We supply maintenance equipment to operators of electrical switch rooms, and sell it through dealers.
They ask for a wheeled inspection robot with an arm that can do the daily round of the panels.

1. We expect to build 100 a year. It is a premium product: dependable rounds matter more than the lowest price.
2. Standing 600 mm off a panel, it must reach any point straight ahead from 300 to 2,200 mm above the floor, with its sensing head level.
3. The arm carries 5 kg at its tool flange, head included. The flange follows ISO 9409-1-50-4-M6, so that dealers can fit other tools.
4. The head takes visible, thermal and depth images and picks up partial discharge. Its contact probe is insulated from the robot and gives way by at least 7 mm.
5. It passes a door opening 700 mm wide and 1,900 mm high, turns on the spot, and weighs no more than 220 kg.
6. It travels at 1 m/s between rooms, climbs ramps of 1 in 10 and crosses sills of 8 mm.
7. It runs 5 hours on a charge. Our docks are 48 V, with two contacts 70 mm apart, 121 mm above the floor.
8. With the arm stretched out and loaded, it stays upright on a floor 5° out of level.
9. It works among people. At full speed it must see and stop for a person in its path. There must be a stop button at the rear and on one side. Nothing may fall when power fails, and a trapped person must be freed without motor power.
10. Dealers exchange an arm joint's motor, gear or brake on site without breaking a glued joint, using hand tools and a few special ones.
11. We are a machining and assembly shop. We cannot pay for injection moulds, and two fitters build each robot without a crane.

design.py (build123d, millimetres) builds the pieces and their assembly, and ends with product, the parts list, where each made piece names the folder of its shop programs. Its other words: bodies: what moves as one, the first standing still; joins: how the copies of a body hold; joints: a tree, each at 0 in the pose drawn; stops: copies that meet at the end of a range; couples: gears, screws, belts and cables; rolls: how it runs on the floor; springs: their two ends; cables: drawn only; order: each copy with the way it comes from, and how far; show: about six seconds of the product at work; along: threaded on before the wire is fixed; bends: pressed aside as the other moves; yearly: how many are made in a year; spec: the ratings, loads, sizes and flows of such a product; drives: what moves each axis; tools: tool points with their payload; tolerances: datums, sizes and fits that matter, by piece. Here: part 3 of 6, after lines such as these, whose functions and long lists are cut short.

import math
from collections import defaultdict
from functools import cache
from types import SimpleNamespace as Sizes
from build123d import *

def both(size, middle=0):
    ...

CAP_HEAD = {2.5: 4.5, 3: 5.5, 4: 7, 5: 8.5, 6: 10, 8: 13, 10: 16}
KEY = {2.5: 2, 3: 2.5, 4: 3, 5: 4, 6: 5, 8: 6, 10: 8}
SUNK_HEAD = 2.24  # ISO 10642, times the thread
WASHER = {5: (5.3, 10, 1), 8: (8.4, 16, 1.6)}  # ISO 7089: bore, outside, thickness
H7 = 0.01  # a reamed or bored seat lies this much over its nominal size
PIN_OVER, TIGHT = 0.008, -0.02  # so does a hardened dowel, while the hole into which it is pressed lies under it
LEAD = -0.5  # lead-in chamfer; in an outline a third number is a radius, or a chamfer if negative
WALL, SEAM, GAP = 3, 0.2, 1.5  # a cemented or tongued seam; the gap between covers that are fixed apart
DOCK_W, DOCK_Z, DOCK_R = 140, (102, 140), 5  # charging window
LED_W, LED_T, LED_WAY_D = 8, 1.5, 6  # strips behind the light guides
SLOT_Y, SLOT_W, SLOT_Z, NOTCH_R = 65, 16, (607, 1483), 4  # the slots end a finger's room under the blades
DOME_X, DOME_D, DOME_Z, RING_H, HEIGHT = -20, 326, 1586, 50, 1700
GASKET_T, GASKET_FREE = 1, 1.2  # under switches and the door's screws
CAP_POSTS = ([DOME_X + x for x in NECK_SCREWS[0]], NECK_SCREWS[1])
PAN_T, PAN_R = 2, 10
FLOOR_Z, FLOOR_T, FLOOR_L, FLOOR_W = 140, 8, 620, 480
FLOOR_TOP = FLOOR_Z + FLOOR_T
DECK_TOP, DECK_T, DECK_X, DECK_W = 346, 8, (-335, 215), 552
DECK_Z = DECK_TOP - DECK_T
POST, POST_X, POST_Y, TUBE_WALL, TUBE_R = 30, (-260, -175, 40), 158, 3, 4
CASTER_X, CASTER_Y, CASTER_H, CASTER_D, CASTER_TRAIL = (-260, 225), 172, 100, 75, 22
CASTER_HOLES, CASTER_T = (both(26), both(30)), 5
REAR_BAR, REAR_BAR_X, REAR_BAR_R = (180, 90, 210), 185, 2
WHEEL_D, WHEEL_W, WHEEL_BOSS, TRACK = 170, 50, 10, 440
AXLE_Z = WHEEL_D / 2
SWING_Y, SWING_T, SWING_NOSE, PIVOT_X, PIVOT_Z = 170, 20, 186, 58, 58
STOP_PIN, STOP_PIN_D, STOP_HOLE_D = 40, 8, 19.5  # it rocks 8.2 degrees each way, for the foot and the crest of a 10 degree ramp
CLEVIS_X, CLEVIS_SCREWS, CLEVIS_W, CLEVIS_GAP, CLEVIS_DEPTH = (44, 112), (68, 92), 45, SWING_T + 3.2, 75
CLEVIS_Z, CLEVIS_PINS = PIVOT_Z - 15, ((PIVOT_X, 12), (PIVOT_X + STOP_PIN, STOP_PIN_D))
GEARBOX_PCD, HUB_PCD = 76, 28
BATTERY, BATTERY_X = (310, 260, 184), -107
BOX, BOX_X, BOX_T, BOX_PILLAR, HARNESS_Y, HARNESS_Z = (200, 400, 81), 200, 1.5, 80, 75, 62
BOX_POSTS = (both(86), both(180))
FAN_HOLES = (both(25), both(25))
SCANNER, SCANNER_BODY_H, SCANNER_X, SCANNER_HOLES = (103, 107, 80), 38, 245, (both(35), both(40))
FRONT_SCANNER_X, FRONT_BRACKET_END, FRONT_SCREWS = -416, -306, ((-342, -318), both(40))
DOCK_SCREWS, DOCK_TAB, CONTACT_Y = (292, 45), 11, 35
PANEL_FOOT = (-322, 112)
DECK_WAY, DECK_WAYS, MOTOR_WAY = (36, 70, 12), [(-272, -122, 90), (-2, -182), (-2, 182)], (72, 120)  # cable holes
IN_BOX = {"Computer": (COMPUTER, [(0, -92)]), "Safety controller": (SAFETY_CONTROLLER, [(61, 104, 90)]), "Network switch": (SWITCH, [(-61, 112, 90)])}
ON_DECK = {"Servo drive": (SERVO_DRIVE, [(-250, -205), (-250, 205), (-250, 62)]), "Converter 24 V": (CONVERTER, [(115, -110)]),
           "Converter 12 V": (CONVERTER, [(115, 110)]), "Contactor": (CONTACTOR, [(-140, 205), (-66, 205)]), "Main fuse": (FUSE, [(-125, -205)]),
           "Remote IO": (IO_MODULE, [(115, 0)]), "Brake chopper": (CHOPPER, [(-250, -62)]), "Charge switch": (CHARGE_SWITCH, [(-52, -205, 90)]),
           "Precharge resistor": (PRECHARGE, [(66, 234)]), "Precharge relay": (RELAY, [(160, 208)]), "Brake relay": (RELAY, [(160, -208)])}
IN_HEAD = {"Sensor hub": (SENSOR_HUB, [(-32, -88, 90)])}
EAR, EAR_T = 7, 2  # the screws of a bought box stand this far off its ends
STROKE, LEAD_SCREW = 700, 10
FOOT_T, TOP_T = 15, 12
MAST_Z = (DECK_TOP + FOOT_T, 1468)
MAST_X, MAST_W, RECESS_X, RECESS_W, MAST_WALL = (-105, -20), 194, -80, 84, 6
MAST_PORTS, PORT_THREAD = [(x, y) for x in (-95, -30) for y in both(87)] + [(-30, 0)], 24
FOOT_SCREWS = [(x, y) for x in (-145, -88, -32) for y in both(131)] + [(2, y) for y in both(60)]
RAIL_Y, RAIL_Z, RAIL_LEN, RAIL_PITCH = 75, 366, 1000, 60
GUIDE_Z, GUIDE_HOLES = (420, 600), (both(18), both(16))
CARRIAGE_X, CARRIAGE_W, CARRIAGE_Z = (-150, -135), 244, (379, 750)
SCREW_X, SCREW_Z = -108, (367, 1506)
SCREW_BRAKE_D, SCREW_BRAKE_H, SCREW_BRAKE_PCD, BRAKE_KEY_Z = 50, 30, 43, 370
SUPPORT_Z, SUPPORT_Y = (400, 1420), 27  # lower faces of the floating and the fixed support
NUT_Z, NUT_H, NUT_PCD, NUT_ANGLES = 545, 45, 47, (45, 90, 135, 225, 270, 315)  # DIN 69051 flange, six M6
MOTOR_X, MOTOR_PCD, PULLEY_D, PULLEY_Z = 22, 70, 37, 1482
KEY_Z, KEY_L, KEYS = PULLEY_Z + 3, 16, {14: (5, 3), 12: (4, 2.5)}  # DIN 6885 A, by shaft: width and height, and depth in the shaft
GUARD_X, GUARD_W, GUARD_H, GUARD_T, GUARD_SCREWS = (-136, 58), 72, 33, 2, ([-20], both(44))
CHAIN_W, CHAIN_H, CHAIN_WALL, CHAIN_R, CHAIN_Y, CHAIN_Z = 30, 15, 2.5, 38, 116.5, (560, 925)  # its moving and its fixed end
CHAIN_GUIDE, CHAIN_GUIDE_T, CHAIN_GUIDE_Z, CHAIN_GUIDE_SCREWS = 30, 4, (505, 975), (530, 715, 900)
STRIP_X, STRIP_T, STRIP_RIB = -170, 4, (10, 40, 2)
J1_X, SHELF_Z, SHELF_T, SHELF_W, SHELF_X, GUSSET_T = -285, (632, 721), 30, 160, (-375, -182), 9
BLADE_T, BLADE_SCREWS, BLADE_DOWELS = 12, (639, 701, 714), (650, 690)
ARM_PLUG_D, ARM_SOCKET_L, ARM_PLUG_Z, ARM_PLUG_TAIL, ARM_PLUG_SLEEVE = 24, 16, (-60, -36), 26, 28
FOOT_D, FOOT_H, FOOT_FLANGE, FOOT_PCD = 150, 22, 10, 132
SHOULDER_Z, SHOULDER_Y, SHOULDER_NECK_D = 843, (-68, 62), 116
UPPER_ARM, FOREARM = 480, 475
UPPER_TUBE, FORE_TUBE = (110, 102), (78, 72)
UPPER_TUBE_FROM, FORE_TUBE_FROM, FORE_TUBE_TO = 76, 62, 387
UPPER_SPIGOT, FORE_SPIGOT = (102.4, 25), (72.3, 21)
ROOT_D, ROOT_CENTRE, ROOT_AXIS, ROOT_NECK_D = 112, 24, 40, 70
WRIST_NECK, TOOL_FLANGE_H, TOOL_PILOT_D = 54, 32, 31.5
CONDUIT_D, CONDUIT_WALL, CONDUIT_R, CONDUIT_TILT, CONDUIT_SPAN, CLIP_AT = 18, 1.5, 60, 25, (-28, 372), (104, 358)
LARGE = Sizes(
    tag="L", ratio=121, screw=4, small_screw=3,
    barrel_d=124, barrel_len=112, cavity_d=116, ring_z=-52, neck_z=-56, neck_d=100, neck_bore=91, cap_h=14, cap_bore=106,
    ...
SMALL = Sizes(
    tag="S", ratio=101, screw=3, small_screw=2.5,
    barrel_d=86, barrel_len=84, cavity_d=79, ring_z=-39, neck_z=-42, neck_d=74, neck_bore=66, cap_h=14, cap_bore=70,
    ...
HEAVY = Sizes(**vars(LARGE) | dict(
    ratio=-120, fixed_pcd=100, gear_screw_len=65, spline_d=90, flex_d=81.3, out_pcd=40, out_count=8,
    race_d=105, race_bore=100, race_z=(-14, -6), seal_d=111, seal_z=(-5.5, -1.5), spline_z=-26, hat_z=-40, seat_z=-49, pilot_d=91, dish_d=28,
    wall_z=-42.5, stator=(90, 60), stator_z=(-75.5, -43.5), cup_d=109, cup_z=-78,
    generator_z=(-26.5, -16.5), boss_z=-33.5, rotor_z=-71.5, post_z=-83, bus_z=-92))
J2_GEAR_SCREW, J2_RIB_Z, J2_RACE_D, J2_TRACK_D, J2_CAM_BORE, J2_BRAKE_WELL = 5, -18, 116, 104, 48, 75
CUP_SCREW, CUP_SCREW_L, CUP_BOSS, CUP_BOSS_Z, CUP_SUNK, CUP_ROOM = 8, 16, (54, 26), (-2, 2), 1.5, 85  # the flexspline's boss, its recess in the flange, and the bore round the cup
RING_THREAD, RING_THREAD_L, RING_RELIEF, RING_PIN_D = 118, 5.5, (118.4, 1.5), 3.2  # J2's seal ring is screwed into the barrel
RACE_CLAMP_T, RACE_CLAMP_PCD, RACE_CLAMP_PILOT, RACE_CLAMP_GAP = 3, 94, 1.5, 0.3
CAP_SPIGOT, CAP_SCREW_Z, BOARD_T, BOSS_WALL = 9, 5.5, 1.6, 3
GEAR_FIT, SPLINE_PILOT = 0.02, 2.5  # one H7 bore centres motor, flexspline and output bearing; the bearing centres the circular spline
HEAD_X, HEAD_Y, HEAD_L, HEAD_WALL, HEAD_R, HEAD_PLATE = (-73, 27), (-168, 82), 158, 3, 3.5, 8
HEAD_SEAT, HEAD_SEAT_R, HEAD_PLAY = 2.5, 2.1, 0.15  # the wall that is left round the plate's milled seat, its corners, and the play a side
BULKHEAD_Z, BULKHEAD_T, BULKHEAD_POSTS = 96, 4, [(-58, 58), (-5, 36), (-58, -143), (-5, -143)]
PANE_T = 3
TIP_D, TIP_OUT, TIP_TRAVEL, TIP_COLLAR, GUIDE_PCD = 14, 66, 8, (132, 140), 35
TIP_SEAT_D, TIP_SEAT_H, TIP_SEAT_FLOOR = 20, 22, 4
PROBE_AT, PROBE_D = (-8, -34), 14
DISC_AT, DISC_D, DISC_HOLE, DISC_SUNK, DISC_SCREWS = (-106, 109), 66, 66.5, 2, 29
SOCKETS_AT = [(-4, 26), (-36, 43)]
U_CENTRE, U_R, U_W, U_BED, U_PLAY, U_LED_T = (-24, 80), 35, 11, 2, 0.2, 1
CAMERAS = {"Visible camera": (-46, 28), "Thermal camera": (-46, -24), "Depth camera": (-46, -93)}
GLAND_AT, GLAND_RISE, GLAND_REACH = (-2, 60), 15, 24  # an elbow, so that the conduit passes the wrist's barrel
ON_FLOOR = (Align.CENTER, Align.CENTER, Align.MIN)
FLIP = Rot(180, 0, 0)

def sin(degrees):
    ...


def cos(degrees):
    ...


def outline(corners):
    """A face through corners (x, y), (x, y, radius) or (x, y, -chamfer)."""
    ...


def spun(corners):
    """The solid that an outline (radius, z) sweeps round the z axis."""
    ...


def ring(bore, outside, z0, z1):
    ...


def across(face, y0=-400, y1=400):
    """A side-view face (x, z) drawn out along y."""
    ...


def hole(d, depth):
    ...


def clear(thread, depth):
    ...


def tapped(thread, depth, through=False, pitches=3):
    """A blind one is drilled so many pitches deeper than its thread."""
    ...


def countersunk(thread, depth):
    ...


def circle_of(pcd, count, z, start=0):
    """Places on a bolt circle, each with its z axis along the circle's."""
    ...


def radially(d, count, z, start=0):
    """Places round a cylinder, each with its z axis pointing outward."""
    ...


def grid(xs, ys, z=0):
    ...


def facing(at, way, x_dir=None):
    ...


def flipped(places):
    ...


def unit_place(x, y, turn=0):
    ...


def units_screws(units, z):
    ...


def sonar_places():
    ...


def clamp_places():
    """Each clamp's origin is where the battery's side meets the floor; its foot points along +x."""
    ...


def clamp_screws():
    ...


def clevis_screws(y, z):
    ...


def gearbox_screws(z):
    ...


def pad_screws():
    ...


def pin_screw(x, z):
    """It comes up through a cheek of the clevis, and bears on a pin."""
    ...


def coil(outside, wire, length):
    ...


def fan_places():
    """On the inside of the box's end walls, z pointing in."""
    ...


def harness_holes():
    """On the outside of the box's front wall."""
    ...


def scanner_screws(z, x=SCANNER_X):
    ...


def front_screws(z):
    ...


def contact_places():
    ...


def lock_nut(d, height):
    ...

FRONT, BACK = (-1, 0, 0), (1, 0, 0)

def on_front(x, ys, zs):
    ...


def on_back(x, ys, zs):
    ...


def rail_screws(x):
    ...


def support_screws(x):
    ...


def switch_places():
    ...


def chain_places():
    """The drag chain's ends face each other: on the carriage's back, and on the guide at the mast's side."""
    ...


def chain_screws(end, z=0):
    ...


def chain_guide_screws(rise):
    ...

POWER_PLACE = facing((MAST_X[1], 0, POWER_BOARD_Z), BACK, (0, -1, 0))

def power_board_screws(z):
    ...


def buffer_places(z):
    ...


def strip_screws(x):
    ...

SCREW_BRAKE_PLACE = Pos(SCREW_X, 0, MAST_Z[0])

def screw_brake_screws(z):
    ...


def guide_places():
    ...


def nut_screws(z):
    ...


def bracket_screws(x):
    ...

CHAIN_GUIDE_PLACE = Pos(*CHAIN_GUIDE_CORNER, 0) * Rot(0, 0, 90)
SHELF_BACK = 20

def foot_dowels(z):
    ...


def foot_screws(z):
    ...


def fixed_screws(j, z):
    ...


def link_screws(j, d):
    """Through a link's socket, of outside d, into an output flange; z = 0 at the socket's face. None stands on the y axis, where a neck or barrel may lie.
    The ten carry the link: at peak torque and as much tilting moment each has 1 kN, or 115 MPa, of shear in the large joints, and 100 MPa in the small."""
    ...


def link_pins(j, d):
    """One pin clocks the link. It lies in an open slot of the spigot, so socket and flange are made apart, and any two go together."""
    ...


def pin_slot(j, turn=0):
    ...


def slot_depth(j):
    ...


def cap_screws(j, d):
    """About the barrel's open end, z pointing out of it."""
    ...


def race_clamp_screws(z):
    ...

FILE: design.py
def make_bearing_clamp_j2():
    """It draws the inner ring against the flange's shoulder, and stays clear of the skirt's end."""
    j = HEAVY
    bore, pilot, r, face = CUP_ROOM / 2, j.race_bore / 2 - 0.1, J2_TRACK_D / 2, j.race_z[0]
    low, top = face - RACE_CLAMP_T, face + RACE_CLAMP_PILOT
    with BuildPart() as clamp:
        add(spun([(bore, low, -0.3), (r, low, -0.3), (r, face), (pilot, face), (pilot, top, -0.3), (bore, top, -0.3)]))
        with Locations(*race_clamp_screws(low)):
            countersunk(3, top - low)
    return clamp.part


def make_seal_ring_j2():
    """M118 x 1, tightened to 150 N m by a six-pin socket, with thread locker: it clamps the output bearing's outer ring and holds the lip seal."""
    j = HEAVY
    bore, seat, rim, r, low, top = J2_TRACK_D / 2 + 0.5, j.seal_d / 2, j.rim_d / 2, RING_THREAD / 2, j.race_z[1], j.face_z - 0.5
    with BuildPart() as seal_ring:
        add(spun([(seat, low, -0.3), (r, low, -0.6), (r, 0, -0.6), (rim, 0), (rim, top, -0.3), (bore, top, -0.3), (bore, j.seal_z[1]), (seat, j.seal_z[1])]))
        with Locations(*circle_of(bore + rim, 6, top)):
            hole(RING_PIN_D, 2)
    return seal_ring.part


# ================================================================ the arm's castings
def blend(part, radius):
    """Rounds the seam where a neck meets its barrel."""
    fillet([e for e in part.edges() if e.geom_type not in (GeomType.LINE, GeomType.CIRCLE)], radius)


def gear_seat(j, stock=0):
    """The bores that take a joint; with stock, as they are cast."""
    gear, pilot = (j.gear_d + GEAR_FIT) / 2 - stock, j.pilot_d / 2 - stock
    mouth = [(gear + 0.5, 0), (gear, -0.5)] if not stock else [(gear, 20)]
    return spun([(0, mouth[0][1]), *mouth, (gear, j.seat_z + stock, 1.25 * stock), (pilot, j.seat_z + stock, 0 if stock else LEAD), (pilot, j.ring_z - 1), (0, j.ring_z - 1)])


def cup_gear_seat(stock=0):
    """J2's bores: thread and bearing seat in front of a rib, and behind it one bore for circular spline and motor; with stock, as they are cast."""
    j, (relief_d, relief_w) = HEAVY, RING_RELIEF
    thread, race, ledge, rib, gear = RING_THREAD / 2, (J2_RACE_D + GEAR_FIT) / 2, j.seal_d / 2 - stock, j.pilot_d / 2 - stock, (j.gear_d + GEAR_FIT) / 2 - stock
    end, cavity, corner = -RING_THREAD_L - relief_w, j.cavity_d / 2, 1.25 * stock
    mouth = [(ledge, 20)] if stock else [(thread, 0), (thread, -RING_THREAD_L), (relief_d / 2, -RING_THREAD_L), (relief_d / 2, end), (race, end, -0.3),
                                         (race, j.race_z[0]), (ledge, j.race_z[0])]
    return spun([(0, mouth[0][1]), *mouth, (ledge, J2_RIB_Z + stock, corner), (rib, J2_RIB_Z + stock), (rib, j.spline_z - stock), (gear, j.spline_z - stock, corner),
                 (gear, j.seat_z + stock), (cavity, j.ring_z), (cavity, j.neck_z), (0, j.neck_z)])


def socket(d, depth):
    """A bore with a lead-in, going in along -z."""
    return spun([(0, 0), (d / 2 + 0.5, 0), (d / 2, -0.5), (d / 2, -depth), (0, -depth)])


def flange_socket(j):
    return socket(j.spigot_d + 0.04, j.spigot_z - j.face_z + 0.5)


def neck_place(j):
    return facing((0, 0, j.neck_z), (1, 0, 0), (0, 0, 1))


def cap_place(j):
    return Pos(0, 0, -j.barrel_len) * FLIP


def spigot_neck(neck_d, tube, start, spigot, stock=0):
    """A neck with a collar, and a spigot for a link's tube."""
    d, length = spigot
    r, collar = neck_d / 2, tube[0] / 2
    end = [(d / 2, start), (d / 2, start + length, -1), (0, start + length)]
    if stock:
        end = [(collar, start + stock), (d / 2 + stock, start + stock + 0.5), (d / 2 + stock, start + length + stock), (0, start + length + 2 * stock)]
    return spun([(0, 0), (r, 0), (r, start - 9 + (r < 40) * 4), (collar, start - 4 + (r < 40) * 2), *([] if stock else [(collar, start)]), *end])


def housing_skin(j, stock=0):
    neck = spigot_neck(j.neck_d, UPPER_TUBE, UPPER_TUBE_FROM, UPPER_SPIGOT, stock) if j is not SMALL else ring(0, j.neck_d, 0, WRIST_NECK)
    with BuildPart() as skin:
        add(Rot(0, 0, 180) * ring(0, j.barrel_d, -j.barrel_len, 0))
        add(neck_place(j) * neck)
        blend(skin, 4)
    return skin.part

def housing_room(j, stock=0):
    """The hollow that the core leaves: the barrel's wall stays round the gear."""
    reach = UPPER_TUBE_FROM + UPPER_SPIGOT[1] + 30 if j is not SMALL else WRIST_NECK - 9.5
    low = CAP_SPIGOT + 1 - j.barrel_len
    with BuildPart() as room:
        add(neck_place(j) * ring(0, j.neck_bore, 0, reach))
        add(ring(0, j.barrel_d, j.ring_z, 0), mode=Mode.SUBTRACT)
        add(Rot(0, 0, 180) * spun([(0, low), (j.cavity_d / 2, low), (j.cavity_d / 2, j.ring_z, 2.5), (0, j.ring_z)]))
        add(Rot(0, 0, 180) * cup_gear_seat(stock) if j is HEAVY else gear_seat(j, stock))
        if stock:
            add(cap_place(j) * ring(0, j.cavity_d - 2 * stock, -CAP_SPIGOT - 2, 20))
        else:
            add(cap_place(j) * socket(j.cavity_d, CAP_SPIGOT + 1))
        if j is SMALL:
            mouth = neck_place(j) * Pos(0, 0, WRIST_NECK)
            add(mouth * (ring(0, j.spigot_d - 2 * stock, -10, 20) if stock else flange_socket(j)))
    return room.part


def tube_screws(d, start, spigot):
    return radially(d, 6, start + spigot[1] / 2, 30)


def make_joint_housing(j):
    """The barrel holds a joint; the neck, along x, goes on to the link."""
    skin, room = housing_skin(j), housing_room(j)
    with BuildPart() as housing:
        add(skin)
        add(room, mode=Mode.SUBTRACT)
        if j is HEAVY:
            with Locations(*fixed_screws(j, J2_RIB_Z)):
                tapped(J2_GEAR_SCREW, J2_RIB_Z - j.spline_z, through=True)
        else:
            with Locations(*fixed_screws(j, j.seat_z)):
                tapped(j.screw, j.gear_screw_len - (j.seal_flange_z - j.seat_z) + 1.5)
        with Locations(*[cap_place(j) * at for at in cap_screws(j, j.barrel_d)]):
            countersunk(3, 6)
        if j is not SMALL:
            with Locations(*[neck_place(j) * at for at in tube_screws(UPPER_SPIGOT[0], UPPER_TUBE_FROM, UPPER_SPIGOT)]):
                tapped(4, 8, through=True)
        else:
            with Locations(*[wrist_socket() * at for at in link_screws(j, j.neck_d)]):
                countersunk(3, 6)
            with Locations(*[wrist_socket() * at for at in link_pins(j, j.neck_d)]):
                hole(j.pin + TIGHT, 6)
    return housing.part


def wrist_socket():
    """The face of a wrist housing's neck, z pointing into it."""
    return neck_place(SMALL) * Pos(0, 0, WRIST_NECK) * FLIP * Rot(0, 0, 90)


J1_SEAM = SHELF_Z[1] + FOOT_H + LARGE.face_z
SHOULDER_DROP = SHOULDER_Z - J1_SEAM
# in the shoulder's own coordinates, its origin where J1 and J2 meet
J1_PLACE = Pos(0, 0, -SHOULDER_DROP) * FLIP * Rot(0, 0, -90)
J2_SOCKET = facing((0, SHOULDER_Y[1], 0), (0, -1, 0), (1, 0, 0))
SHOULDER_CAP = facing((0, SHOULDER_Y[0], 0), (0, -1, 0), (0, 0, -1))


def shoulder_skin():
    with BuildPart() as skin:
        add(facing((0, 0, 0), (0, 1, 0), (0, 0, 1)) * ring(0, LARGE.barrel_d, *SHOULDER_Y))
        add(ring(0, SHOULDER_NECK_D, -SHOULDER_DROP, 0))
        blend(skin, 3)
    return skin.part


def shoulder_room(stock=0):
    j, along = LARGE, facing((0, 0, 0), (0, 1, 0), (0, 0, 1))
    depth = j.spigot_z - j.face_z + 0.5
    near, far = SHOULDER_Y[0] + CAP_SPIGOT + 1, SHOULDER_Y[1] - depth
    with BuildPart() as room:
        add(along * spun([(0, near), (j.cavity_d / 2, near), (j.cavity_d / 2, far, 2.5), (0, far)]))
        add(J1_PLACE * ring(0, SHOULDER_NECK_D - 4, j.ring_z, 0), mode=Mode.SUBTRACT)
        add(J1_PLACE * ring(0, j.pilot_d + 4, -SHOULDER_DROP, j.ring_z))
        add(J1_PLACE * gear_seat(j, stock))
        add(J2_SOCKET * FLIP * (ring(0, j.spigot_d - 2 * stock, -depth, 20) if stock else flange_socket(j)))
        add(SHOULDER_CAP * (ring(0, j.cavity_d - 2 * stock, -CAP_SPIGOT - 1, 20) if stock else socket(j.cavity_d, CAP_SPIGOT + 1)))
    return room.part


def make_shoulder():
    j, skin, room = LARGE, shoulder_skin(), shoulder_room()
    with BuildPart() as shoulder:
        add(skin)
        add(room, mode=Mode.SUBTRACT)
        with Locations(*[J1_PLACE * at for at in fixed_screws(j, j.seat_z)]):
            tapped(j.screw, j.gear_screw_len - (j.seal_flange_z - j.seat_z) + 1.3, pitches=1)  # J2's socket lies just behind
        with Locations(*[SHOULDER_CAP * at for at in cap_screws(j, j.barrel_d)]):
            countersunk(3, 6)
        with Locations(*[J2_SOCKET * at for at in link_screws(j, j.barrel_d)]):
            countersunk(4, 15)
        with Locations(*[J2_SOCKET * at for at in link_pins(j, j.barrel_d)]):
            hole(j.pin + TIGHT, 15)
    return shoulder.part


ROOT_NECK = facing((0, 0, ROOT_AXIS), (1, 0, 0), (0, 0, 1))
ROOT_SOCKET = Rot(0, 0, 90)


def ball_end(d, low, corner=0):
    return Rot(0, 0, 180) * spun([(0, low), (d / 2, low, corner), (d / 2, ROOT_CENTRE + d / 2, d / 2), (0, ROOT_CENTRE + d / 2)])


def root_skin(stock=0):
    with BuildPart() as skin:
        add(ball_end(ROOT_D, 0))
        add(ROOT_NECK * spigot_neck(ROOT_NECK_D, FORE_TUBE, FORE_TUBE_FROM, FORE_SPIGOT, stock))
    return skin.part


def root_room(stock=0):
    j = LARGE
    depth = j.spigot_z - j.face_z + 0.5
    with BuildPart() as room:
        add(ROOT_NECK * ring(0, ROOT_NECK_D - 9, 0, FORE_TUBE_FROM + FORE_SPIGOT[1] + 30))
        add(ring(0, ROOT_D, 0, depth), mode=Mode.SUBTRACT)
        add(ball_end(ROOT_D - 8, depth, 2))
        add(FLIP * (ring(0, j.spigot_d - 2 * stock, -depth - 1, 20) if stock else flange_socket(j)))
    return room.part


def make_forearm_root():
    skin, room = root_skin(), root_room()
    with BuildPart() as root:
        add(skin)
        add(room, mode=Mode.SUBTRACT)
        with Locations(*[ROOT_SOCKET * at for at in link_screws(LARGE, ROOT_D)]):
            countersunk(4, 9)
        with Locations(*[ROOT_SOCKET * at for at in link_pins(LARGE, ROOT_D)]):
            hole(LARGE.pin + TIGHT, 9)
        with Locations(*[ROOT_NECK * at for at in tube_screws(FORE_SPIGOT[0], FORE_TUBE_FROM, FORE_SPIGOT)]):
            tapped(4, 8, through=True)
    return root.part


# ================================================================ the arm's turned pieces
FOOT_SOCKET, FOOT_FLOOR = Pos(0, 0, FOOT_H) * FLIP, FOOT_H - (LARGE.spigot_z - LARGE.face_z + 0.5)


def make_arm_foot():
    """Four M8 on a 132 circle, and two dowels."""
    j, r = LARGE, FOOT_D / 2
    with BuildPart() as foot:
        add(spun([(10.2, 0, LEAD), (r, 0, LEAD), (r, FOOT_FLANGE, -1.5), (SHOULDER_NECK_D / 2, FOOT_FLANGE), (SHOULDER_NECK_D / 2, FOOT_H, LEAD),
                  (j.spigot_d / 2 + 0.02, FOOT_H, LEAD), (j.spigot_d / 2 + 0.02, FOOT_FLOOR), (10.2, FOOT_FLOOR, LEAD)]))
        with Locations(*foot_screws(0)):
            tapped(8, FOOT_FLANGE, through=True)
        with Locations(*foot_dowels(FOOT_FLANGE)):
            hole(6 + H7, FOOT_FLANGE)
        with Locations(*[FOOT_SOCKET * at for at in link_screws(j, SHOULDER_NECK_D)]):
            countersunk(4, 11)
        with Locations(*[FOOT_SOCKET * at for at in link_pins(j, SHOULDER_NECK_D)]):
            hole(j.pin + TIGHT, 11)
    return foot.part


def make_arm_socket():
    """M20 x 1.5, in the arm's foot."""
    r = ARM_PLUG_D / 2
    with BuildPart() as inlet:
        add(spun([(0, 14), (10, 14), (10, 0), (r, 0), (r, -ARM_SOCKET_L, LEAD), (9, -ARM_SOCKET_L, LEAD), (9, -3), (0, -3)]))
    return inlet.part


def make_arm_plug():
    """Angled, its cables leaving along +x."""
    r, (low, top) = ARM_PLUG_D / 2, ARM_PLUG_Z
    with BuildPart() as plug:
        with BuildSketch(Plane.XY.offset(low)):
            add(outline([(-r - 1, -r - 1, r), (ARM_PLUG_TAIL, -r - 1, 2), (ARM_PLUG_TAIL, r + 1, 2), (-r - 1, r + 1, r)]))
        extrude(amount=top - low)
        add(spun([(0, top), (r, top), (r, -ARM_SOCKET_L), (9, -ARM_SOCKET_L), (9, -4, LEAD), (0, -4)]))
        add(ring(0, ARM_PLUG_SLEEVE, top + 3, -ARM_SOCKET_L))  # pulling it frees the latch
    return plug.part


def link_tube(tube, spigot, start, end):
    r, bore, seat, depth = tube[0] / 2, tube[1] / 2, spigot[0] / 2 + 0.04, spigot[1] + 1
    with BuildPart() as link:
        add(spun([(r, start, LEAD), (r, end, LEAD), (seat, end, LEAD), (seat, end - depth), (bore, end - depth - 1), (bore, start + depth + 1), (seat, start + depth), (seat, start, LEAD)]))
        with Locations(*tube_screws(tube[0], start, spigot), *tube_screws(tube[0], end - spigot[1], spigot)):
            countersunk(4, 6)
    return link.part


def make_upper_tube():
    return link_tube(UPPER_TUBE, UPPER_SPIGOT, UPPER_TUBE_FROM, UPPER_ARM - UPPER_TUBE_FROM)


def clip_places():
    """On the forearm's axis, x toward the conduit."""
    return [Pos(0, 0, s) * Rot(0, 0, 90 - CONDUIT_TILT) for s in CLIP_AT]


def clip_screws(r):
    return [Rot(0, 0, a) * Pos(r, 0, 0) * Rot(0, 90, 0) for a in both(28)]


def make_forearm_tube():
    plain = link_tube(FORE_TUBE, FORE_SPIGOT, FORE_TUBE_FROM, FORE_TUBE_TO)
    with BuildPart() as tube:
        add(plain)
        with Locations(*[at * spot for at in clip_places() for spot in clip_screws(FORE_TUBE[0] / 2)]):
            tapped(3, 5, through=True)
        with Locations(*[at * Pos(FORE_TUBE[0] / 2, 0, 0) * Rot(0, 90, 0) for at in clip_places()]):
            hole(9, 6)  # for the clips' nozzles; the head's cable leaves through the first
    return tube.part


SLEEVE_END = FOREARM - WRIST_NECK
SLEEVE_SEAM = Pos(0, 0, SLEEVE_END) * Rot(0, 0, -90)


def make_forearm_sleeve():
    j, start, (d, length) = SMALL, FORE_TUBE_TO, FORE_SPIGOT
    r, spigot, end = FORE_TUBE[0] / 2, j.spigot_d / 2 - 0.02, SLEEVE_END + j.spigot_z - j.face_z
    with BuildPart() as sleeve:
        add(spun([(31, start - length, LEAD), (d / 2, start - length, -1), (d / 2, start), (r, start, LEAD), (r, SLEEVE_END, -2), (spigot, SLEEVE_END), (spigot, end, LEAD),
                  (26, end, LEAD), (26, SLEEVE_END - 6), (31, SLEEVE_END - 11)]))
        with Locations(*tube_screws(d, start - length, FORE_SPIGOT)):
            tapped(4, 7, through=True)
        with Locations(*[SLEEVE_SEAM * at for at in link_screws(j, 2 * spigot)]):
            tapped(3, 8, through=True)
        with BuildSketch(Plane.XY.offset(end)):
            add(pin_slot(j, SLEEVE_SEAM.orientation.Z))
        extrude(amount=-slot_depth(j), mode=Mode.SUBTRACT)
    return sleeve.part


def tool_screws(z):
    return circle_of(50, 4, z, 45)


def make_tool_flange():
    """ISO 9409-1-50-4-M6: a 31.5 H7 pilot, four M6 on a 50 circle and a 6 dowel."""
    j, h, pilot = SMALL, TOOL_FLANGE_H, (TOOL_PILOT_D + H7) / 2
    r, bore, depth = j.neck_d / 2 + 2, j.spigot_d / 2 + 0.02, j.spigot_z - j.face_z + 0.5
    with BuildPart() as flange:
        add(spun([(bore, 0, LEAD), (r, 0, LEAD), (r, h - 12), (31.5, h - 5), (31.5, h, LEAD), (pilot, h, LEAD), (pilot, h - 6), (10, h - 6), (10, depth), (bore, depth)]))
        with Locations(*tool_screws(h)):
            tapped(6, 12)
        with Locations(Pos(-25, 0, h)):
            hole(6 + H7, 8)
        with Locations(*link_screws(j, 2 * r)):
            countersunk(3, 8)
        with Locations(*link_pins(j, 2 * r)):
            hole(j.pin + TIGHT, 8)
    return flange.part


def make_head_pilot():
    """Pressed into the head's plate, it centres the head in the tool flange."""
    r = TOOL_PILOT_D / 2 - 0.015
    with BuildPart() as pilot:
        add(spun([(0, -5), (r, -5, -1), (r, 0), (10.025, 0), (10.025, HEAD_PLATE - 0.5, LEAD), (0, HEAD_PLATE - 0.5)]))
    return pilot.part


def make_conduit_clip():
    r = FORE_TUBE[0] / 2
    with BuildPart() as clip:
        with BuildSketch():
            Circle(r + 3)
            add(outline([(0, 0), (60 * cos(36), -60 * sin(36)), (60 * cos(36), 60 * sin(36))]), mode=Mode.INTERSECT)
            with Locations((CONDUIT_R, 0)):
                Circle(CONDUIT_D / 2 + 2.5)
            with Locations((r + 7, 0)):
                Rectangle(14, 14)
            Circle(r, mode=Mode.SUBTRACT)
            with Locations((CONDUIT_R, 0)):
                Circle(CONDUIT_D / 2 + 0.15, mode=Mode.SUBTRACT)
        extrude(amount=7, both=True)
        add(Rot(0, 90, 0) * ring(0, 8.5, FORE_TUBE[1] / 2 - 1, r + 1))  # the nozzle lines the tube's hole
        with Locations(*clip_screws(r + 3)):
            clear(3, 4)
        with Locations(Pos(CONDUIT_R, 0, 0) * Rot(0, 90, 0)):
            hole(6.3, CONDUIT_R - r + 6)
    return clip.part


def make_conduit_tube():
    with BuildPart() as tube:
        add(ring(CONDUIT_D - 2 * CONDUIT_WALL, CONDUIT_D, *CONDUIT_SPAN))
        with Locations(facing((-CONDUIT_D / 2, 0, CLIP_AT[0]), FRONT)):
            hole(9, 4)
    return tube.part


# ================================================================ head
def head_outline(inset, radius):
    (x0, x1), (y0, y1) = HEAD_X, HEAD_Y
    return outline([(x0 + inset, y0 + inset, radius), (x1 - inset, y0 + inset, radius), (x1 - inset, y1 - inset, radius), (x0 + inset, y1 - inset, radius)])


def head_screws(inset):
    """Through the shell's underside and ends, into the plate's edge."""
    (x0, x1), (y0, y1), z = HEAD_X, HEAD_Y, HEAD_PLATE / 2 + 0.5
    return [facing((x0 + inset, y, z), FRONT) for y in (y0 + 45, y1 - 45)] + [facing((x0 + 30, y - s * inset, z), (0, s, 0)) for y, s in ((y0, -1), (y1, 1))]


def make_head_plate():
    with BuildPart() as plate:
        with BuildSketch():
            add(head_outline(HEAD_SEAT + HEAD_PLAY, 3))
        extrude(amount=HEAD_PLATE)
        top = lambda spots: [Pos(x, y, HEAD_PLATE) for x, y in spots]
        with Locations(*tool_screws(HEAD_PLATE)):
            clear(6, HEAD_PLATE)
        with Locations(Pos(-25, 0, HEAD_PLATE)):
            hole(6 + H7, HEAD_PLATE)
        with Locations(*top([(0, 0)])):
            hole(20 + H7, HEAD_PLATE)
        with Locations(*top([GLAND_AT])):
            hole(20.4, HEAD_PLATE)
        with Locations(*head_screws(HEAD_SEAT + HEAD_PLAY)):
            tapped(3, 8)
        with Locations(*top(BULKHEAD_POSTS), *units_screws(IN_HEAD, HEAD_PLATE)):
            tapped(4, HEAD_PLATE, through=True)
    return plate.part


def u_shape(play=0):
    """In the side view (x, z) of the head."""
    (x, z), front, end = U_CENTRE, HEAD_L - 6 + play, 4 + play
    out, inner = U_R + U_W / 2 + play, U_R - U_W / 2 - play
    return outline([(x - out, front, end), (x - out, z - out, out), (x + out, z - out, out), (x + out, front, end), (x + inner, front, end),
                    (x + inner, z - inner, inner), (x - inner, z - inner, inner), (x - inner, front, end)])


def head_leads():
    return [facing((U_CENTRE[0], y - s * U_BED, U_CENTRE[1] - U_R), (0, s, 0)) for y, s in zip(HEAD_Y, (-1, 1))]


def on_head_top(y, z):
    return facing((HEAD_X[1], y, z), (1, 0, 0), (0, 0, 1))


def disc_screws():
    return grid(both(DISC_SCREWS), both(DISC_SCREWS))


def make_head_shell():
    with BuildPart() as shell:
        with BuildSketch():
            add(head_outline(0, HEAD_R))
            add(head_outline(HEAD_WALL, HEAD_R - HEAD_WALL), mode=Mode.SUBTRACT)
        extrude(amount=HEAD_L - PANE_T)
        with BuildSketch():
            add(head_outline(HEAD_SEAT, HEAD_SEAT_R))
        extrude(amount=HEAD_PLATE, mode=Mode.SUBTRACT)
        for y in HEAD_Y:
            add(across(u_shape(U_PLAY), *both(U_BED, y)), mode=Mode.SUBTRACT)
        with Locations(*head_screws(0)):
            countersunk(3, HEAD_WALL)
        with Locations(*head_leads()):
            hole(LED_WAY_D + 0.5, HEAD_WALL)
        with Locations(on_head_top(*DISC_AT)):
            hole(DISC_HOLE, HEAD_WALL)
        with Locations(*[on_head_top(*DISC_AT) * at for at in disc_screws()]):
            clear(3, HEAD_WALL)
        with Locations(*[on_head_top(*at) for at in SOCKETS_AT]):
            hole(6.5, HEAD_WALL)
    return shell.part


def make_head_light_guide():
    with BuildPart() as guide:
        add(across(u_shape(), -1, 1))
    return guide.part


def make_head_strip():
    with BuildPart() as strip:
        add(across(u_shape(-0.5), *both(U_LED_T / 2)))
    return strip.part


def make_head_pane():
    with BuildPart() as pane:
        with BuildSketch(Plane.XY.offset(HEAD_L - PANE_T)):
            add(head_outline(0, HEAD_R))
            Circle(TIP_D / 2 + 0.5, mode=Mode.SUBTRACT)
            with Locations(PROBE_AT):
                Circle(PROBE_D / 2 + 0.1, mode=Mode.SUBTRACT)
            with Locations(CAMERAS["Thermal camera"]):
                Circle(10.1, mode=Mode.SUBTRACT)  # germanium window
        extrude(amount=PANE_T)
    return pane.part


def make_thermal_window():
    with BuildPart() as glass:
        Cylinder(10, PANE_T, align=ON_FLOOR)
    return glass.part


BULKHEAD_TOP = BULKHEAD_Z + BULKHEAD_T
TIP_STOP = BULKHEAD_TOP + TIP_SEAT_FLOOR


def guide_screws(z):
    return circle_of(GUIDE_PCD, 3, z, 60)


def camera_screws():
    return grid([0], both(12))


def lead_holes(z):
    return grid([-20], [y for x, y in CAMERAS.values()], z)


def make_bulkhead():
    (x0, x1), (y0, y1), gap = HEAD_X, HEAD_Y, HEAD_WALL + 1.5
    with BuildPart() as plate:
        with BuildSketch(Plane.XY.offset(BULKHEAD_Z)):
            add(outline([(x0 + gap, y0 + 15, 4), (4, y0 + 15, 4), (4, -32, 4), (x1 - gap, -22, 4), (x1 - gap, 22, 4), (4, 32, 4), (4, y1 - 15, 4), (x0 + gap, y1 - 15, 4)]))
            with Locations(*lead_holes(0)):
                Circle(SMALL.tube[1] / 2, mode=Mode.SUBTRACT)
        extrude(amount=BULKHEAD_T)
        with Locations(*[Pos(x, y, BULKHEAD_TOP) for x, y in BULKHEAD_POSTS]):
            clear(4, BULKHEAD_T)
        with Locations(*guide_screws(BULKHEAD_TOP)):
            tapped(3, BULKHEAD_T, through=True)
        with Locations(*[Pos(x, y, BULKHEAD_TOP) * at for x, y in CAMERAS.values() for at in camera_screws()]):
            clear(3, BULKHEAD_T)
    return plate.part


def make_tip_seat():
    """A cup that carries the spring and stops the tip: 4 of acetal and 22 of creepage lie between them and the bulkhead.."""
    r, bore, low, top = TIP_SEAT_D / 2, TIP_SPRING.outside / 2 + 0.4, BULKHEAD_TOP, BULKHEAD_TOP + TIP_SEAT_H
    with BuildPart() as seat:
        add(spun([(0, low), (r, low, LEAD), (r, top, LEAD), (bore, top, LEAD), (bore, TIP_STOP), (0, TIP_STOP)]))
    return seat.part


def make_tool_guide():
    """With the tip's seat it insulates tip and spring all round, and lets the tip give way."""
    low, top, seat = BULKHEAD_TOP, HEAD_L - PANE_T - 2, TIP_SEAT_D / 2 + 0.05
    with BuildPart() as guide:
        add(spun([(seat, low, LEAD), (22, low, LEAD), (22, low + 5), (13, low + 5), (13, top, LEAD), (TIP_D / 2 + 0.04, top), (TIP_D / 2 + 0.04, TIP_COLLAR[1], LEAD),
                  (9.1, TIP_COLLAR[1]), (9.1, low + TIP_SEAT_H), (seat, low + TIP_SEAT_H)]))
        with Locations(*guide_screws(low + 5)):
            clear(3, 5)
    return guide.part


def make_tool_tip():
    (back, front), r, end = TIP_COLLAR, TIP_D / 2, HEAD_L + TIP_OUT
    with BuildPart() as tip:
        add(spun([(0, TIP_STOP + TIP_TRAVEL), (5, TIP_STOP + TIP_TRAVEL, -1), (5, back), (9.05, back, LEAD), (9.05, front, LEAD), (r, front), (r, end, 4), (0, end)]))
    return tip.part


TIP_SPRING = Sizes(outside=14, wire=1.4, coils=8, free=38, fitted=TIP_COLLAR[0] - TIP_STOP)


def make_tip_spring():
    return coil(TIP_SPRING.outside, TIP_SPRING.wire, TIP_SPRING.fitted)


def camera(width, lens):
    with BuildPart() as unit:
        with BuildSketch():
            RectangleRounded(36, width, 3)
        extrude(amount=32)
        for y in lens:
            add(Pos(0, y, 0) * ring(0, 22, 32, 53))
        with Locations(*flipped(camera_screws())):
            hole(3, 6)
    return unit.part


def make_visible_camera():
    return camera(44, [0])


def make_thermal_camera():
    return camera(36, [0])


def make_depth_camera():
    return camera(76, both(25))


def make_discharge_sensor():
    with BuildPart() as sensor:
        add(ring(0, DISC_D, -HEAD_WALL, -DISC_SUNK))
        with BuildSketch(Plane.XY.offset(-HEAD_WALL)):
            RectangleRounded(DISC_D + 2, DISC_D + 2, 4)
        extrude(amount=-8)
        with Locations(*[Pos(0, 0, -HEAD_WALL) * at for at in disc_screws()]):
            hole(3, 7)
    return sensor.part


def make_microphone():
    with BuildPart() as probe:
        add(spun([(0, -PANE_T), (PROBE_D / 2, -PANE_T), (PROBE_D / 2, 0), (PROBE_D / 2 + 1, 0), (PROBE_D / 2 + 1, 14, 2), (0, 14)]))
    return probe.part


def make_antenna_socket():
    with BuildPart() as sma:
        add(spun([(0, -HEAD_WALL), (3.15, -HEAD_WALL), (3.15, 0), (5.5, 0), (5.5, 2), (3.2, 2), (3.2, 7), (0, 7)]))
    return sma.part


def make_conduit_fitting():
    """The conduit comes in along -y, and unplugs here."""
    mouth = facing((0, 0, -GLAND_RISE), (0, 1, 0))
    with BuildPart() as fitting:
        add(spun([(0, HEAD_PLATE + 6), (10, HEAD_PLATE + 6), (10, 0), (13, 0), (13, -GLAND_RISE - 11, 1), (0, -GLAND_RISE - 11)]))
        add(mouth * ring(0, 19, 0, GLAND_REACH))
        add(mouth * ring(0, 14.4, GLAND_REACH - 10, GLAND_REACH), mode=Mode.SUBTRACT)
    return fitting.part


def make_fitting_nut():
    return lock_nut(20, 5)


# ================================================================ standard parts
def make_screw(standard, d, length):
    r, tip = d / 2, min(0.12 * d, 0.6)
    shank = [(0, -length), (r, -length, -tip)]
    if standard == "ISO4762":
        top, head = d, [(r, 0), (CAP_HEAD[d] / 2, 0), (CAP_HEAD[d] / 2, d, -0.1 * d)]
    elif standard == "ISO7380":
        top, head = 0.55 * d, [(r, 0), (0.95 * d, 0), (0.95 * d, 0.1 * d), (0.86 * d, 0.25 * d), (0.39 * d, 0.55 * d)]
    elif standard == "ISO10642":
        top, head = 0, [(r, r - SUNK_HEAD * r), (SUNK_HEAD * r, 0)]
    else:
        top, head = 0, [(r, 0)]
    key = KEY[d] * (1 if standard == "ISO4762" else 0.8 if head[1:] else 0.65)
    with BuildPart() as screw:
        add(spun([*shank, *head, (0, top)]))
        with BuildSketch(Plane.XY.offset(top)):
            RegularPolygon(key / 2, 6, major_radius=False)
        extrude(amount=-0.45 * d, mode=Mode.SUBTRACT)
    return screw.part


def make_dowel(d, length):
    with BuildPart() as pin:
        add(spun([(0, 0), (d / 2, 0, -0.6), (d / 2, length, -0.6), (0, length)]))
    return pin.part


def make_pull_dowel(d, length):
    """Its outer end lies at z = 0, and is tapped for a puller."""
    r = (d + PIN_OVER) / 2
    with BuildPart() as pin:
        add(spun([(0, -length), (r, -length, -0.6), (r, 0, -0.3), (d / 4, 0), (d / 4, -d), (0, -d)]))
    return pin.part


def make_insert(d, length):
    with BuildPart() as insert:
        add(ring(d, d + 1, -length, 0))
    return insert.part


def make_nut(d):
    with BuildPart() as nut:
        with BuildSketch():
            RegularPolygon(CAP_HEAD[d] / 2, 6, major_radius=False)
            Circle(d / 2, mode=Mode.SUBTRACT)
        extrude(amount=0.8 * d)
    return nut.part


def make_locking_nut():
    with BuildPart() as nut:
        with BuildSketch():
            RegularPolygon(CAP_HEAD[8] / 2, 6, major_radius=False)
            Circle(4, mode=Mode.SUBTRACT)
        extrude(amount=6.8)
        add(spun([(4, 6.8), (6.1, 6.8), (5.2, 9.2), (4, 9.2)]))
    return nut.part


def make_washer(d):
    bore, outside, thickness = WASHER[d]
    with BuildPart() as washer:
        add(ring(bore, outside, 0, thickness))
    return washer.part


def make_pillar(d, length, stud):
    """A hexagonal spacer with a stud below z = 0 and a thread in its top."""
    with BuildPart() as pillar:
        with BuildSketch():
            RegularPolygon({2.5: 4, 3: 5, 4: 7, 6: 10}[d] / 2, 6, major_radius=False)
        extrude(amount=length)
        add(ring(0, d, -stud, 0))
        with Locations(Pos(0, 0, length)):
            hole(d, min(3 * d, length - 2))
    return pillar.part


# ================================================================ where every copy stands, what it moves with, and when it goes in
PLACES, BODIES, JOINS = defaultdict(list), defaultdict(list), []
BODIES["base"] = []
UP, DOWN, LEFT, RIGHT = (0, 0, 1), (0, 0, -1), (0, -1, 0), (0, 1, 0)


def way(place, sign=1):
    return [round(sign * v, 6) + 0.0 for v in Plane(place).z_dir]


def spot(place, x=0, y=0, z=0):
    return [round(v, 3) + 0.0 for v in (place * Pos(x, y, z)).position]


class Bench:
    """The steps in which copies go together."""

    def __init__(self, body="base"):
        self.body, self.steps = body, []

    def place(self, piece, at=Pos(), body=None):
        PLACES[piece].append(at)
        BODIES[body or self.body].append(name := f"{piece}-{len(PLACES[piece])}")
        return name

    def step(self, names, come=None, travel=60, **more):
        self.steps.append({"put": list(names), **({"from": list(come), "travel": travel} if come else {}), **more})

    def put(self, piece, at=Pos(), come=None, travel=60, body=None, join=None, **more):
        name = self.place(piece, at, body)
        self.step([name], come, travel, **more)
        if join:
            JOINS.append([name, *join])
        return name

    def each(self, piece, places, travel=60, sign=1, body=None, join=None):
        """Copies that come in along their own z axes."""
        ways = defaultdict(list)
        names = [self.place(piece, at, body) for at in places]
        for name, at in zip(names, places):
            ways[tuple(way(at, sign))].append(name)
            if join:
                JOINS.append([name, *join])
        for come, some in ways.items():
            self.step(some, come, travel)
        return names

    def screws(self, standard, d, length, places, body=None, reach=15):
        return self.each(f"{SCREW_NAMES[standard]} M{d}x{length}", places, length + reach, body=body)

    def cap_screws(self, d, length, places, body=None, reach=15):
        return self.screws("ISO4762", d, length, places, body, reach)

    def washed_screws(self, d, length, places, reach=15):
        self.each(f"Washer M{d}", places, length + reach)
        self.cap_screws(d, length, [at * Pos(0, 0, WASHER[d][2]) for at in places], reach=reach)

    def panel_switch(self, piece, at, from_behind=False):
        """at lies on the wall's outside."""
        inside, outside = at * Pos(0, 0, -WALL), at * Pos(0, 0, GASKET_T)
        self.each("Switch gasket", [at], 10)
        self.put(piece, inside if from_behind else outside, way(at, -1 if from_behind else 1), 60)
        self.each("Switch nut", [outside if from_behind else inside * FLIP], 60)

    def link(self, j, socket_at, d, link, pin_length, screw_length, body=None):
        """Clocks a link's socket, of outside d, on its spigot by the pin, and screws it."""
        self.each(f"Pull dowel {j.pin}x{pin_length}", [socket_at * at for at in link_pins(j, d)], pin_length + 15, body=body, join=(link, "press"))
        self.screws("ISO10642", j.screw, screw_length, [socket_at * at for at in link_screws(j, d)], body)

    def take(self, name, bench, come=None, travel=100, **more):
        self.steps.append({"group": name, "steps": bench.steps})
        self.step(["@" + name], come, travel, **more)


# Screws in metal go in with thread locker, which also seals their holes in the joints' walls; it is not drawn
SCREW_NAMES = {"ISO4762": "Cap screw", "ISO10642": "Countersunk screw", "ISO7380": "Button screw", "ISO4026": "Set screw"}
JOINTS, COUPLES, DRIVES, STOPS, SPRINGS, ROLLING = [], [], [], [], [], []
line = Bench()


def hinge(name, on, moves, at, sign=1, **more):
    JOINTS.append({"name": name, "type": "hinge", "on": on, "moves": moves, "at": spot(at), "axis": way(at, sign), **more})


def boxes(bench, units, base, **way_in):
    """Sets bought boxes down, and gives the places of their screws."""
    for piece, (size, spots) in units.items():
        bench.step([bench.place(piece, base * unit_place(*at)) for at in spots], **(way_in or {"come": way(base), "travel": 70}))
    return [base * at for at in units_screws(units, EAR_T)]


def put_caster(bench, k, at):
    """Gives the places of its screws."""
    axle = at * facing((CASTER_TRAIL, 0, CASTER_D / 2 - CASTER_H), RIGHT)
    caster = [bench.place("Caster plate", at), bench.place("Caster fork", at, f"caster fork {k}"), bench.place("Caster wheel", axle, f"caster wheel {k}")]
    bench.step(caster, DOWN)
    hinge(f"caster swivel {k}", bench.body, f"caster fork {k}", at)
    hinge(f"caster wheel {k}", f"caster fork {k}", f"caster wheel {k}", axle)
    ROLLING.append([f"caster wheel {k}", caster[2]])
    return [at * hole_at * FLIP for hole_at in grid(*CASTER_HOLES, -CASTER_T)]


# ---- chassis
floor_plate = line.put("Floor plate")
chassis_posts = line.each("Post", grid(POST_X, both(POST_Y)), 40, join=(floor_plate, "weld"))  # MIG fillets
deck_plate = line.put("Deck plate", Pos(), UP)
JOINS += [[post, deck_plate, "weld"] for post in chassis_posts]
line.put("Cross tube", Pos(CASTER_X[0], 0, (FLOOR_Z + CASTER_H) / 2), DOWN, 50, join=(floor_plate, "weld"))
line.put("Rear bar", Pos(REAR_BAR_X, 0, FLOOR_Z), DOWN, 50, join=(floor_plate, "weld"))
line.each("Grommet", grid([MOTOR_WAY[0]], both(MOTOR_WAY[1]), FLOOR_TOP), 20, join=(floor_plate, "press"))
line.each("Grommet", [Pos(SCANNER_X, 0, DECK_TOP)], 20, join=(deck_plate, "press"))
line.each("Edge guard", [Pos(0, 0, DECK_TOP) * unit_place(*at) for at in DECK_WAYS], 20, join=(deck_plate, "press"))
for k, at in enumerate(grid([CASTER_X[0]], both(CASTER_Y), CASTER_H), 1):
    caster_screws = put_caster(line, k, at)
    for y in sorted(CASTER_HOLES[1], key=lambda y: y * at.position.Y):  # nuts, through the tube's open end
        line.step([line.place("Locking nut", at * hole_at) for hole_at in grid(CASTER_HOLES[0], [y], TUBE_WALL)], RIGHT if at.position.Y > 0 else LEFT, 100)
    line.cap_screws(8, 20, caster_screws)

UNDER_DECK = DECK_TOP - FLOOR_TOP + 20  # these screws go in through the deck's access holes
line.put("Battery", Pos(BATTERY_X, 0, FLOOR_TOP), FRONT, 400)
for at in clamp_places():
    line.put("Battery clamp", at, way(at * Rot(0, 90, 0)), 300)
    line.cap_screws(6, 8, [at * hole_at for hole_at in clamp_screws()], reach=UNDER_DECK)

SWING_RANGE = list(both(round(math.degrees((STOP_HOLE_D - STOP_PIN_D) / 2 / STOP_PIN), 2)))

for side, s, rear_caster in (("left", -1, 3), ("right", 1, 4)):
    y, swing, wheel = s * SWING_Y, f"{side} swing arm", f"{side} wheel"
    unit, out = Bench(swing), (0, s, 0)
    flange = facing((0, y - s * SWING_T / 2, AXLE_Z), out, (1, 0, 0))
    arm = unit.put("Swing arm", facing((0, y, AXLE_Z), LEFT, (1, 0, 0)))
    unit.each("Bush", [facing((PIVOT_X, y + k * SWING_T / 2, PIVOT_Z), (0, k, 0)) for k in (-1, 1)], 20, join=(arm, "press"))
    unit.put("Clevis", Pos(0, y, 0), UP, 60, "base")
    pivot_pin, stop_pin = (unit.put(f"Dowel {d}x{CLEVIS_W}", facing((x, y - CLEVIS_W / 2, PIVOT_Z), RIGHT), out, 55, "base") for x, d in CLEVIS_PINS)
    unit.screws("ISO4026", 4, 8, [Pos(0, y, 0) * pin_screw(x, PIVOT_Z - d / 2 - 8) for x, d in CLEVIS_PINS], "base")
    motor = [unit.place("Gear motor case", flange), unit.place("Gear motor output", flange, wheel)]
    unit.step(motor, (0, -s, 0), 50)
    unit.cap_screws(5, 20, [flange * at * FLIP for at in gearbox_screws(-5)], reach=160)
    tyre = unit.put("Wheel", flange * Pos(0, 0, (TRACK - WHEEL_W + SWING_T) / 2 - WHEEL_BOSS - SWING_Y), out, 30, wheel)
    unit.cap_screws(5, 30, [flange * at for at in circle_of(HUB_PCD, 4, 35 + WHEEL_BOSS)], wheel)
    pad_place = Pos(CASTER_X[1], y, CASTER_H)
    unit.put("Caster pad", pad_place, UP, 20)
    unit.screws("ISO10642", 8, 25, [pad_place * at for at in pad_screws()])
    unit.cap_screws(8, 16, put_caster(unit, rear_caster, pad_place))
    line.take(f"{side} drive", unit, DOWN, 120)
    line.cap_screws(6, 18, clevis_screws(y, FLOOR_TOP), reach=UNDER_DECK)
    hinge(f"{side} suspension", "base", swing, facing((PIVOT_X, y, PIVOT_Z), RIGHT), range=SWING_RANGE)  # it follows the floor
    hinge(wheel, swing, wheel, facing((0, s * TRACK / 2, AXLE_Z), RIGHT))
    STOPS += [{"joint": f"{side} suspension", "at": a, "between": [arm, stop_pin]} for a in SWING_RANGE]
    DRIVES.append({"joint": wheel, "by": motor, "rated": 11.5, "peak": 34, "speed": 900, "brake": True})  # 0.64 N m x 20 x 0.9
    ROLLING.append([wheel, tyre])

box_place, box = Pos(BOX_X, 0, FLOOR_TOP), Bench()
tray = box.put("Electronics box", box_place)
box.each("Grommet", [box_place * at for at in harness_holes()], 20, join=(tray, "press"))
for at in fan_places():
    box.put("Fan", box_place * at, way(at), 30)
    box.cap_screws(4, 12, [box_place * at * hole_at * FLIP for hole_at in grid(*FAN_HOLES, -BOX_T)])
line.take("electronics box", box, BACK, 250)
line.cap_screws(4, 10, boxes(line, IN_BOX, box_place * Pos(0, 0, BOX_T), path=[[0, 0, 90], [250, 0, 0]]), reach=UNDER_DECK)
line.each(f"Pillar M4x{BOX_PILLAR}", [box_place * at for at in grid(*BOX_POSTS, BOX_T)], UNDER_DECK)
line.put("Box lid", box_place * Pos(0, 0, BOX_T + BOX_PILLAR), path=[[0, 0, 5], [250, 0, 0]])
lid_screws = [box_place * at for at in grid(*BOX_POSTS, 2 * BOX_T + BOX_PILLAR)]
line.screws("ISO7380", 4, 8, lid_screws[:2], reach=UNDER_DECK)

dock = Bench()
dock_block = dock.put("Dock block")
for at in contact_places():
    dock.each("Insert M4x8", [at * hole_at for hole_at in grid(both(15), [0])], 15, join=(dock_block, "press"))
    dock.put("Charge contact", at, BACK, 20)
    dock.screws("ISO10642", 4, 12, [at * hole_at for hole_at in grid(both(15), [0], 4)])
line.take("dock", dock, DOWN, 60)
line.cap_screws(5, 16, flipped(grid([DOCK_SCREWS[0]], both(DOCK_SCREWS[1]), DOCK_Z[1] - DOCK_TAB)))

# ---- electrics on the deck
line.cap_screws(4, 10, boxes(line, ON_DECK, Pos(0, 0, DECK_TOP)))
line.put("Laser scanner", Pos(SCANNER_X, 0, DECK_Z) * FLIP, path=[[0, 0, -5], [200, 0, 0]])
line.cap_screws(5, 16, scanner_screws(DECK_TOP))
scanner_bracket = line.put("Scanner bracket", Pos(), FRONT, 100)
line.cap_screws(5, 16, flipped(front_screws(DECK_Z - DECK_T)))
line.each("Grommet", [Pos(FRONT_SCANNER_X, 0, DECK_Z)], 20, join=(scanner_bracket, "press"))
line.put("Laser scanner", Pos(FRONT_SCANNER_X, 0, DECK_Z - DECK_T) * FLIP, DOWN, 100)
line.cap_screws(5, 16, scanner_screws(DECK_Z, FRONT_SCANNER_X))

# ---- lift
mast = Bench()
mast.put("Mast")
for y in both(RAIL_Y):
    mast.put("Rail", facing((MAST_X[0], y, RAIL_Z), FRONT, UP), FRONT, 40)
mast.cap_screws(5, 20, rail_screws(MAST_X[0] - 9))
for at in guide_places():
    mast.put("Guide block", at, UP, 1050, "carriage")
screw_axis, drive = Pos(SCREW_X, 0, 0), Bench()
ball_screw = [drive.place("Ball screw", screw_axis, "lift screw"), drive.place("Ball nut", screw_axis, "carriage")]
drive.step(ball_screw)
drive.put("Nut bracket", Pos(), UP, 1000, "carriage")
drive.cap_screws(6, 20, nut_screws(NUT_Z - 10), "carriage")
for kind, z, come in (("Floating", SUPPORT_Z[0], DOWN), ("Fixed", SUPPORT_Z[1], UP)):
    pair = [drive.place(f"{kind} support", screw_axis * Pos(0, 0, z)), drive.place(f"{kind} race", screw_axis * Pos(0, 0, z), "lift screw")]
    drive.step(pair, come, 100)
    JOINS.append([pair[1], ball_screw[0], "press"])  # a push fit, held by the fixed support's lock nut or the floating one's circlip
drive.put("Screw key", Pos(SCREW_X, 0, BRAKE_KEY_Z), BACK, 10, "lift screw")
mast.take("ball screw", drive, FRONT, 80)
mast.cap_screws(6, 40, support_screws(RECESS_X - 31.5))

carriage = Bench("carriage")
carriage_plate = carriage.put("Carriage")
blade_dowels = carriage.each("Dowel 6x50", on_front(CARRIAGE_X[0] + 10, both(SLOT_Y), BLADE_DOWELS), 20, join=(carriage_plate, "press"))  # m6 in H7, drawn at its nominal size
for y in both(SLOT_Y):
    carriage.put("Blade", Pos(0, y, 0), FRONT, 50)
shelf = carriage.put("Shelf", Pos(), FRONT, 30)
blade_screws = carriage.cap_screws(6, 50, on_back(CARRIAGE_X[1] - 6.5, both(SLOT_Y), BLADE_SCREWS))
edge_place = Pos(SHELF_X[1] - SHELF_BACK / 2, 0, SHELF_Z[0])
carriage.put("Safety edge", edge_place, DOWN, 20, join=(shelf, "glue"))  # self-adhesive
mast.put("Chain guide", CHAIN_GUIDE_PLACE, RIGHT, 20)
mast.screws("ISO10642", 4, 10, chain_guide_screws(CHAIN_GUIDE_T))
for bench, at in zip((carriage, mast), chain_places()):
    bench.put("Chain end", at, way(at), 20)
    bench.screws("ISO10642", 3, 8, chain_screws(at, CHAIN_WALL))
mast.take("carriage", carriage, FRONT, 60)
mast.cap_screws(5, 16, [at * Pos(0, 0, MAST_X[0] - CARRIAGE_X[0] - 5.5) * hole_at for at in guide_places() for hole_at in grid(*GUIDE_HOLES)], "carriage")
mast.cap_screws(6, 20, bracket_screws(CARRIAGE_X[0] + 6.5), "carriage")

foot, top = Bench(), Bench()
foot.put("Foot plate")
lower_buffers = foot.each("Buffer", buffer_places(MAST_Z[0]), 20)
foot.step([foot.place("Screw brake", SCREW_BRAKE_PLACE), foot.place("Screw brake disc", SCREW_BRAKE_PLACE, "lift screw")], UP, 40)
foot.cap_screws(3, 35, [SCREW_BRAKE_PLACE * at for at in screw_brake_screws(SCREW_BRAKE_H)])
mast.take("foot plate", foot, DOWN, 40)
mast.cap_screws(8, 25, [Pos(x, y, DECK_TOP + 8.5) * FLIP for x, y in MAST_PORTS])
top.put("Top plate")
upper_buffers = top.each("Buffer", flipped(buffer_places(MAST_Z[1])), 20)
mast.take("top plate", top, UP, 70)
mast.cap_screws(8, 25, [Pos(x, y, MAST_Z[1] + TOP_T - 6) for x, y in MAST_PORTS])
motor_place = Pos(MOTOR_X, 0, MAST_Z[1])
lift_motor = [mast.place("Lift motor", motor_place), mast.place("Lift motor shaft", motor_place, "lift rotor")]
mast.step(lift_motor, DOWN, 60)
mast.washed_screws(5, 20, [motor_place * at for at in circle_of(MOTOR_PCD, 4, TOP_T, 45)])
pulleys = []
for kind, x, body, shaft in (("Motor", MOTOR_X, "lift rotor", 14), ("Screw", SCREW_X, "lift screw", 12)):
    mast.put(f"{kind} key", Pos(x, 0, KEY_Z), BACK, 10, body)
    pulleys.append(mast.put(f"{kind} pulley", Pos(x, 0, PULLEY_Z), UP, 40, body))
    mast.screws("ISO4026", 4, 8, [facing((x, -shaft / 2 - 8, PULLEY_Z + 4), LEFT)], body)
belt = mast.put("Belt", Pos((MOTOR_X + SCREW_X) / 2, 0, PULLEY_Z + 9.5), in_place="wound")  # endless: it goes on with the pulleys, the motor slid in
mast.put("Belt guard", Pos(0, 0, MAST_Z[1] + TOP_T), UP, 40)
mast.cap_screws(4, 10, grid(*GUARD_SCREWS, MAST_Z[1] + TOP_T + 4), reach=40)
strip = Bench()
front_strip = strip.put("Front strip")
strip.put("Strip rib", Pos(STRIP_X + STRIP_T + STRIP_RIB[0] / 2, 0, 0), BACK, 20, join=(front_strip, "glue"))  # structural acrylic
brushes = [strip.put("Brush strip", Pos(STRIP_X + STRIP_T + 0.75, 0, 0) * Rot(0, 0, turn), BACK, 10, join=(front_strip, "glue")) for turn in (180, 0)]
mast.take("front strip", strip, path=[[-STRIP_RIB[0] - 1, 0, 0], [0, 0, 1200]])
mast.screws("ISO10642", 4, 12, strip_screws(STRIP_X))
line.take("mast", mast, UP, 200)
line.washed_screws(8, 25, [Pos(x, y, MAST_Z[0]) for x, y in FOOT_SCREWS], reach=100)
for at in switch_places():
    line.put("Limit switch", at, LEFT, 30)
    line.cap_screws(3, 25, [at * hole_at for hole_at in grid([0], both(5), 17)])
line.each("Pillar M3x10", power_board_screws(0), 20)
line.put("Power board", POWER_PLACE * Pos(0, 0, 10), BACK, 30)
line.cap_screws(3, 8, power_board_screws(10 + BOARD_T))
PILLAR_H = DOME_Z - PAN_T - MAST_Z[1] - TOP_T
line.each(f"Pillar M6x{PILLAR_H}", grid(*CAP_POSTS, MAST_Z[1] + TOP_T), 20)

JOINTS.append({"name": "lift", "type": "slide", "on": "base", "moves": "carriage", "at": [MAST_X[0] - 15, RAIL_Y, GUIDE_Z[1]], "axis": UP, "range": [0, STROKE]})
hinge("lift screw", "base", "lift screw", screw_axis * Pos(0, 0, SUPPORT_Z[1]))
hinge("lift rotor", "base", "lift rotor", motor_place)
STOPS += [{"joint": "lift", "at": 0, "between": [carriage_plate, lower_buffers[0]]}, {"joint": "lift", "at": STROKE, "between": [carriage_plate, upper_buffers[0]]}]
COUPLES += [{"follows": "lift screw", "drive": "lift", "ratio": -360 / LEAD_SCREW, "between": ball_screw, "unit": True},
            {"follows": "lift rotor", "drive": "lift screw", "between": pulleys[::-1], "belt": belt}]
DRIVES.append({"joint": "lift", "by": lift_motor, "rated": 700, "peak": 2100, "speed": 150, "brake": True})  # 1.27 N m on a 10 lead, 88%

# ---- sensor panel
panel = Bench()
panel.put("Sensor panel")
panel.each("Ultrasonic sensor", sonar_places(), 40)
panel.each("Switch nut", [at * Pos(0, 0, -10) * FLIP for at in sonar_places()], 25)
line.take("sensor panel", panel, UP, 60)
line.cap_screws(5, 16, grid([PANEL_FOOT[0]], both(PANEL_FOOT[1]), DECK_TOP + 6))
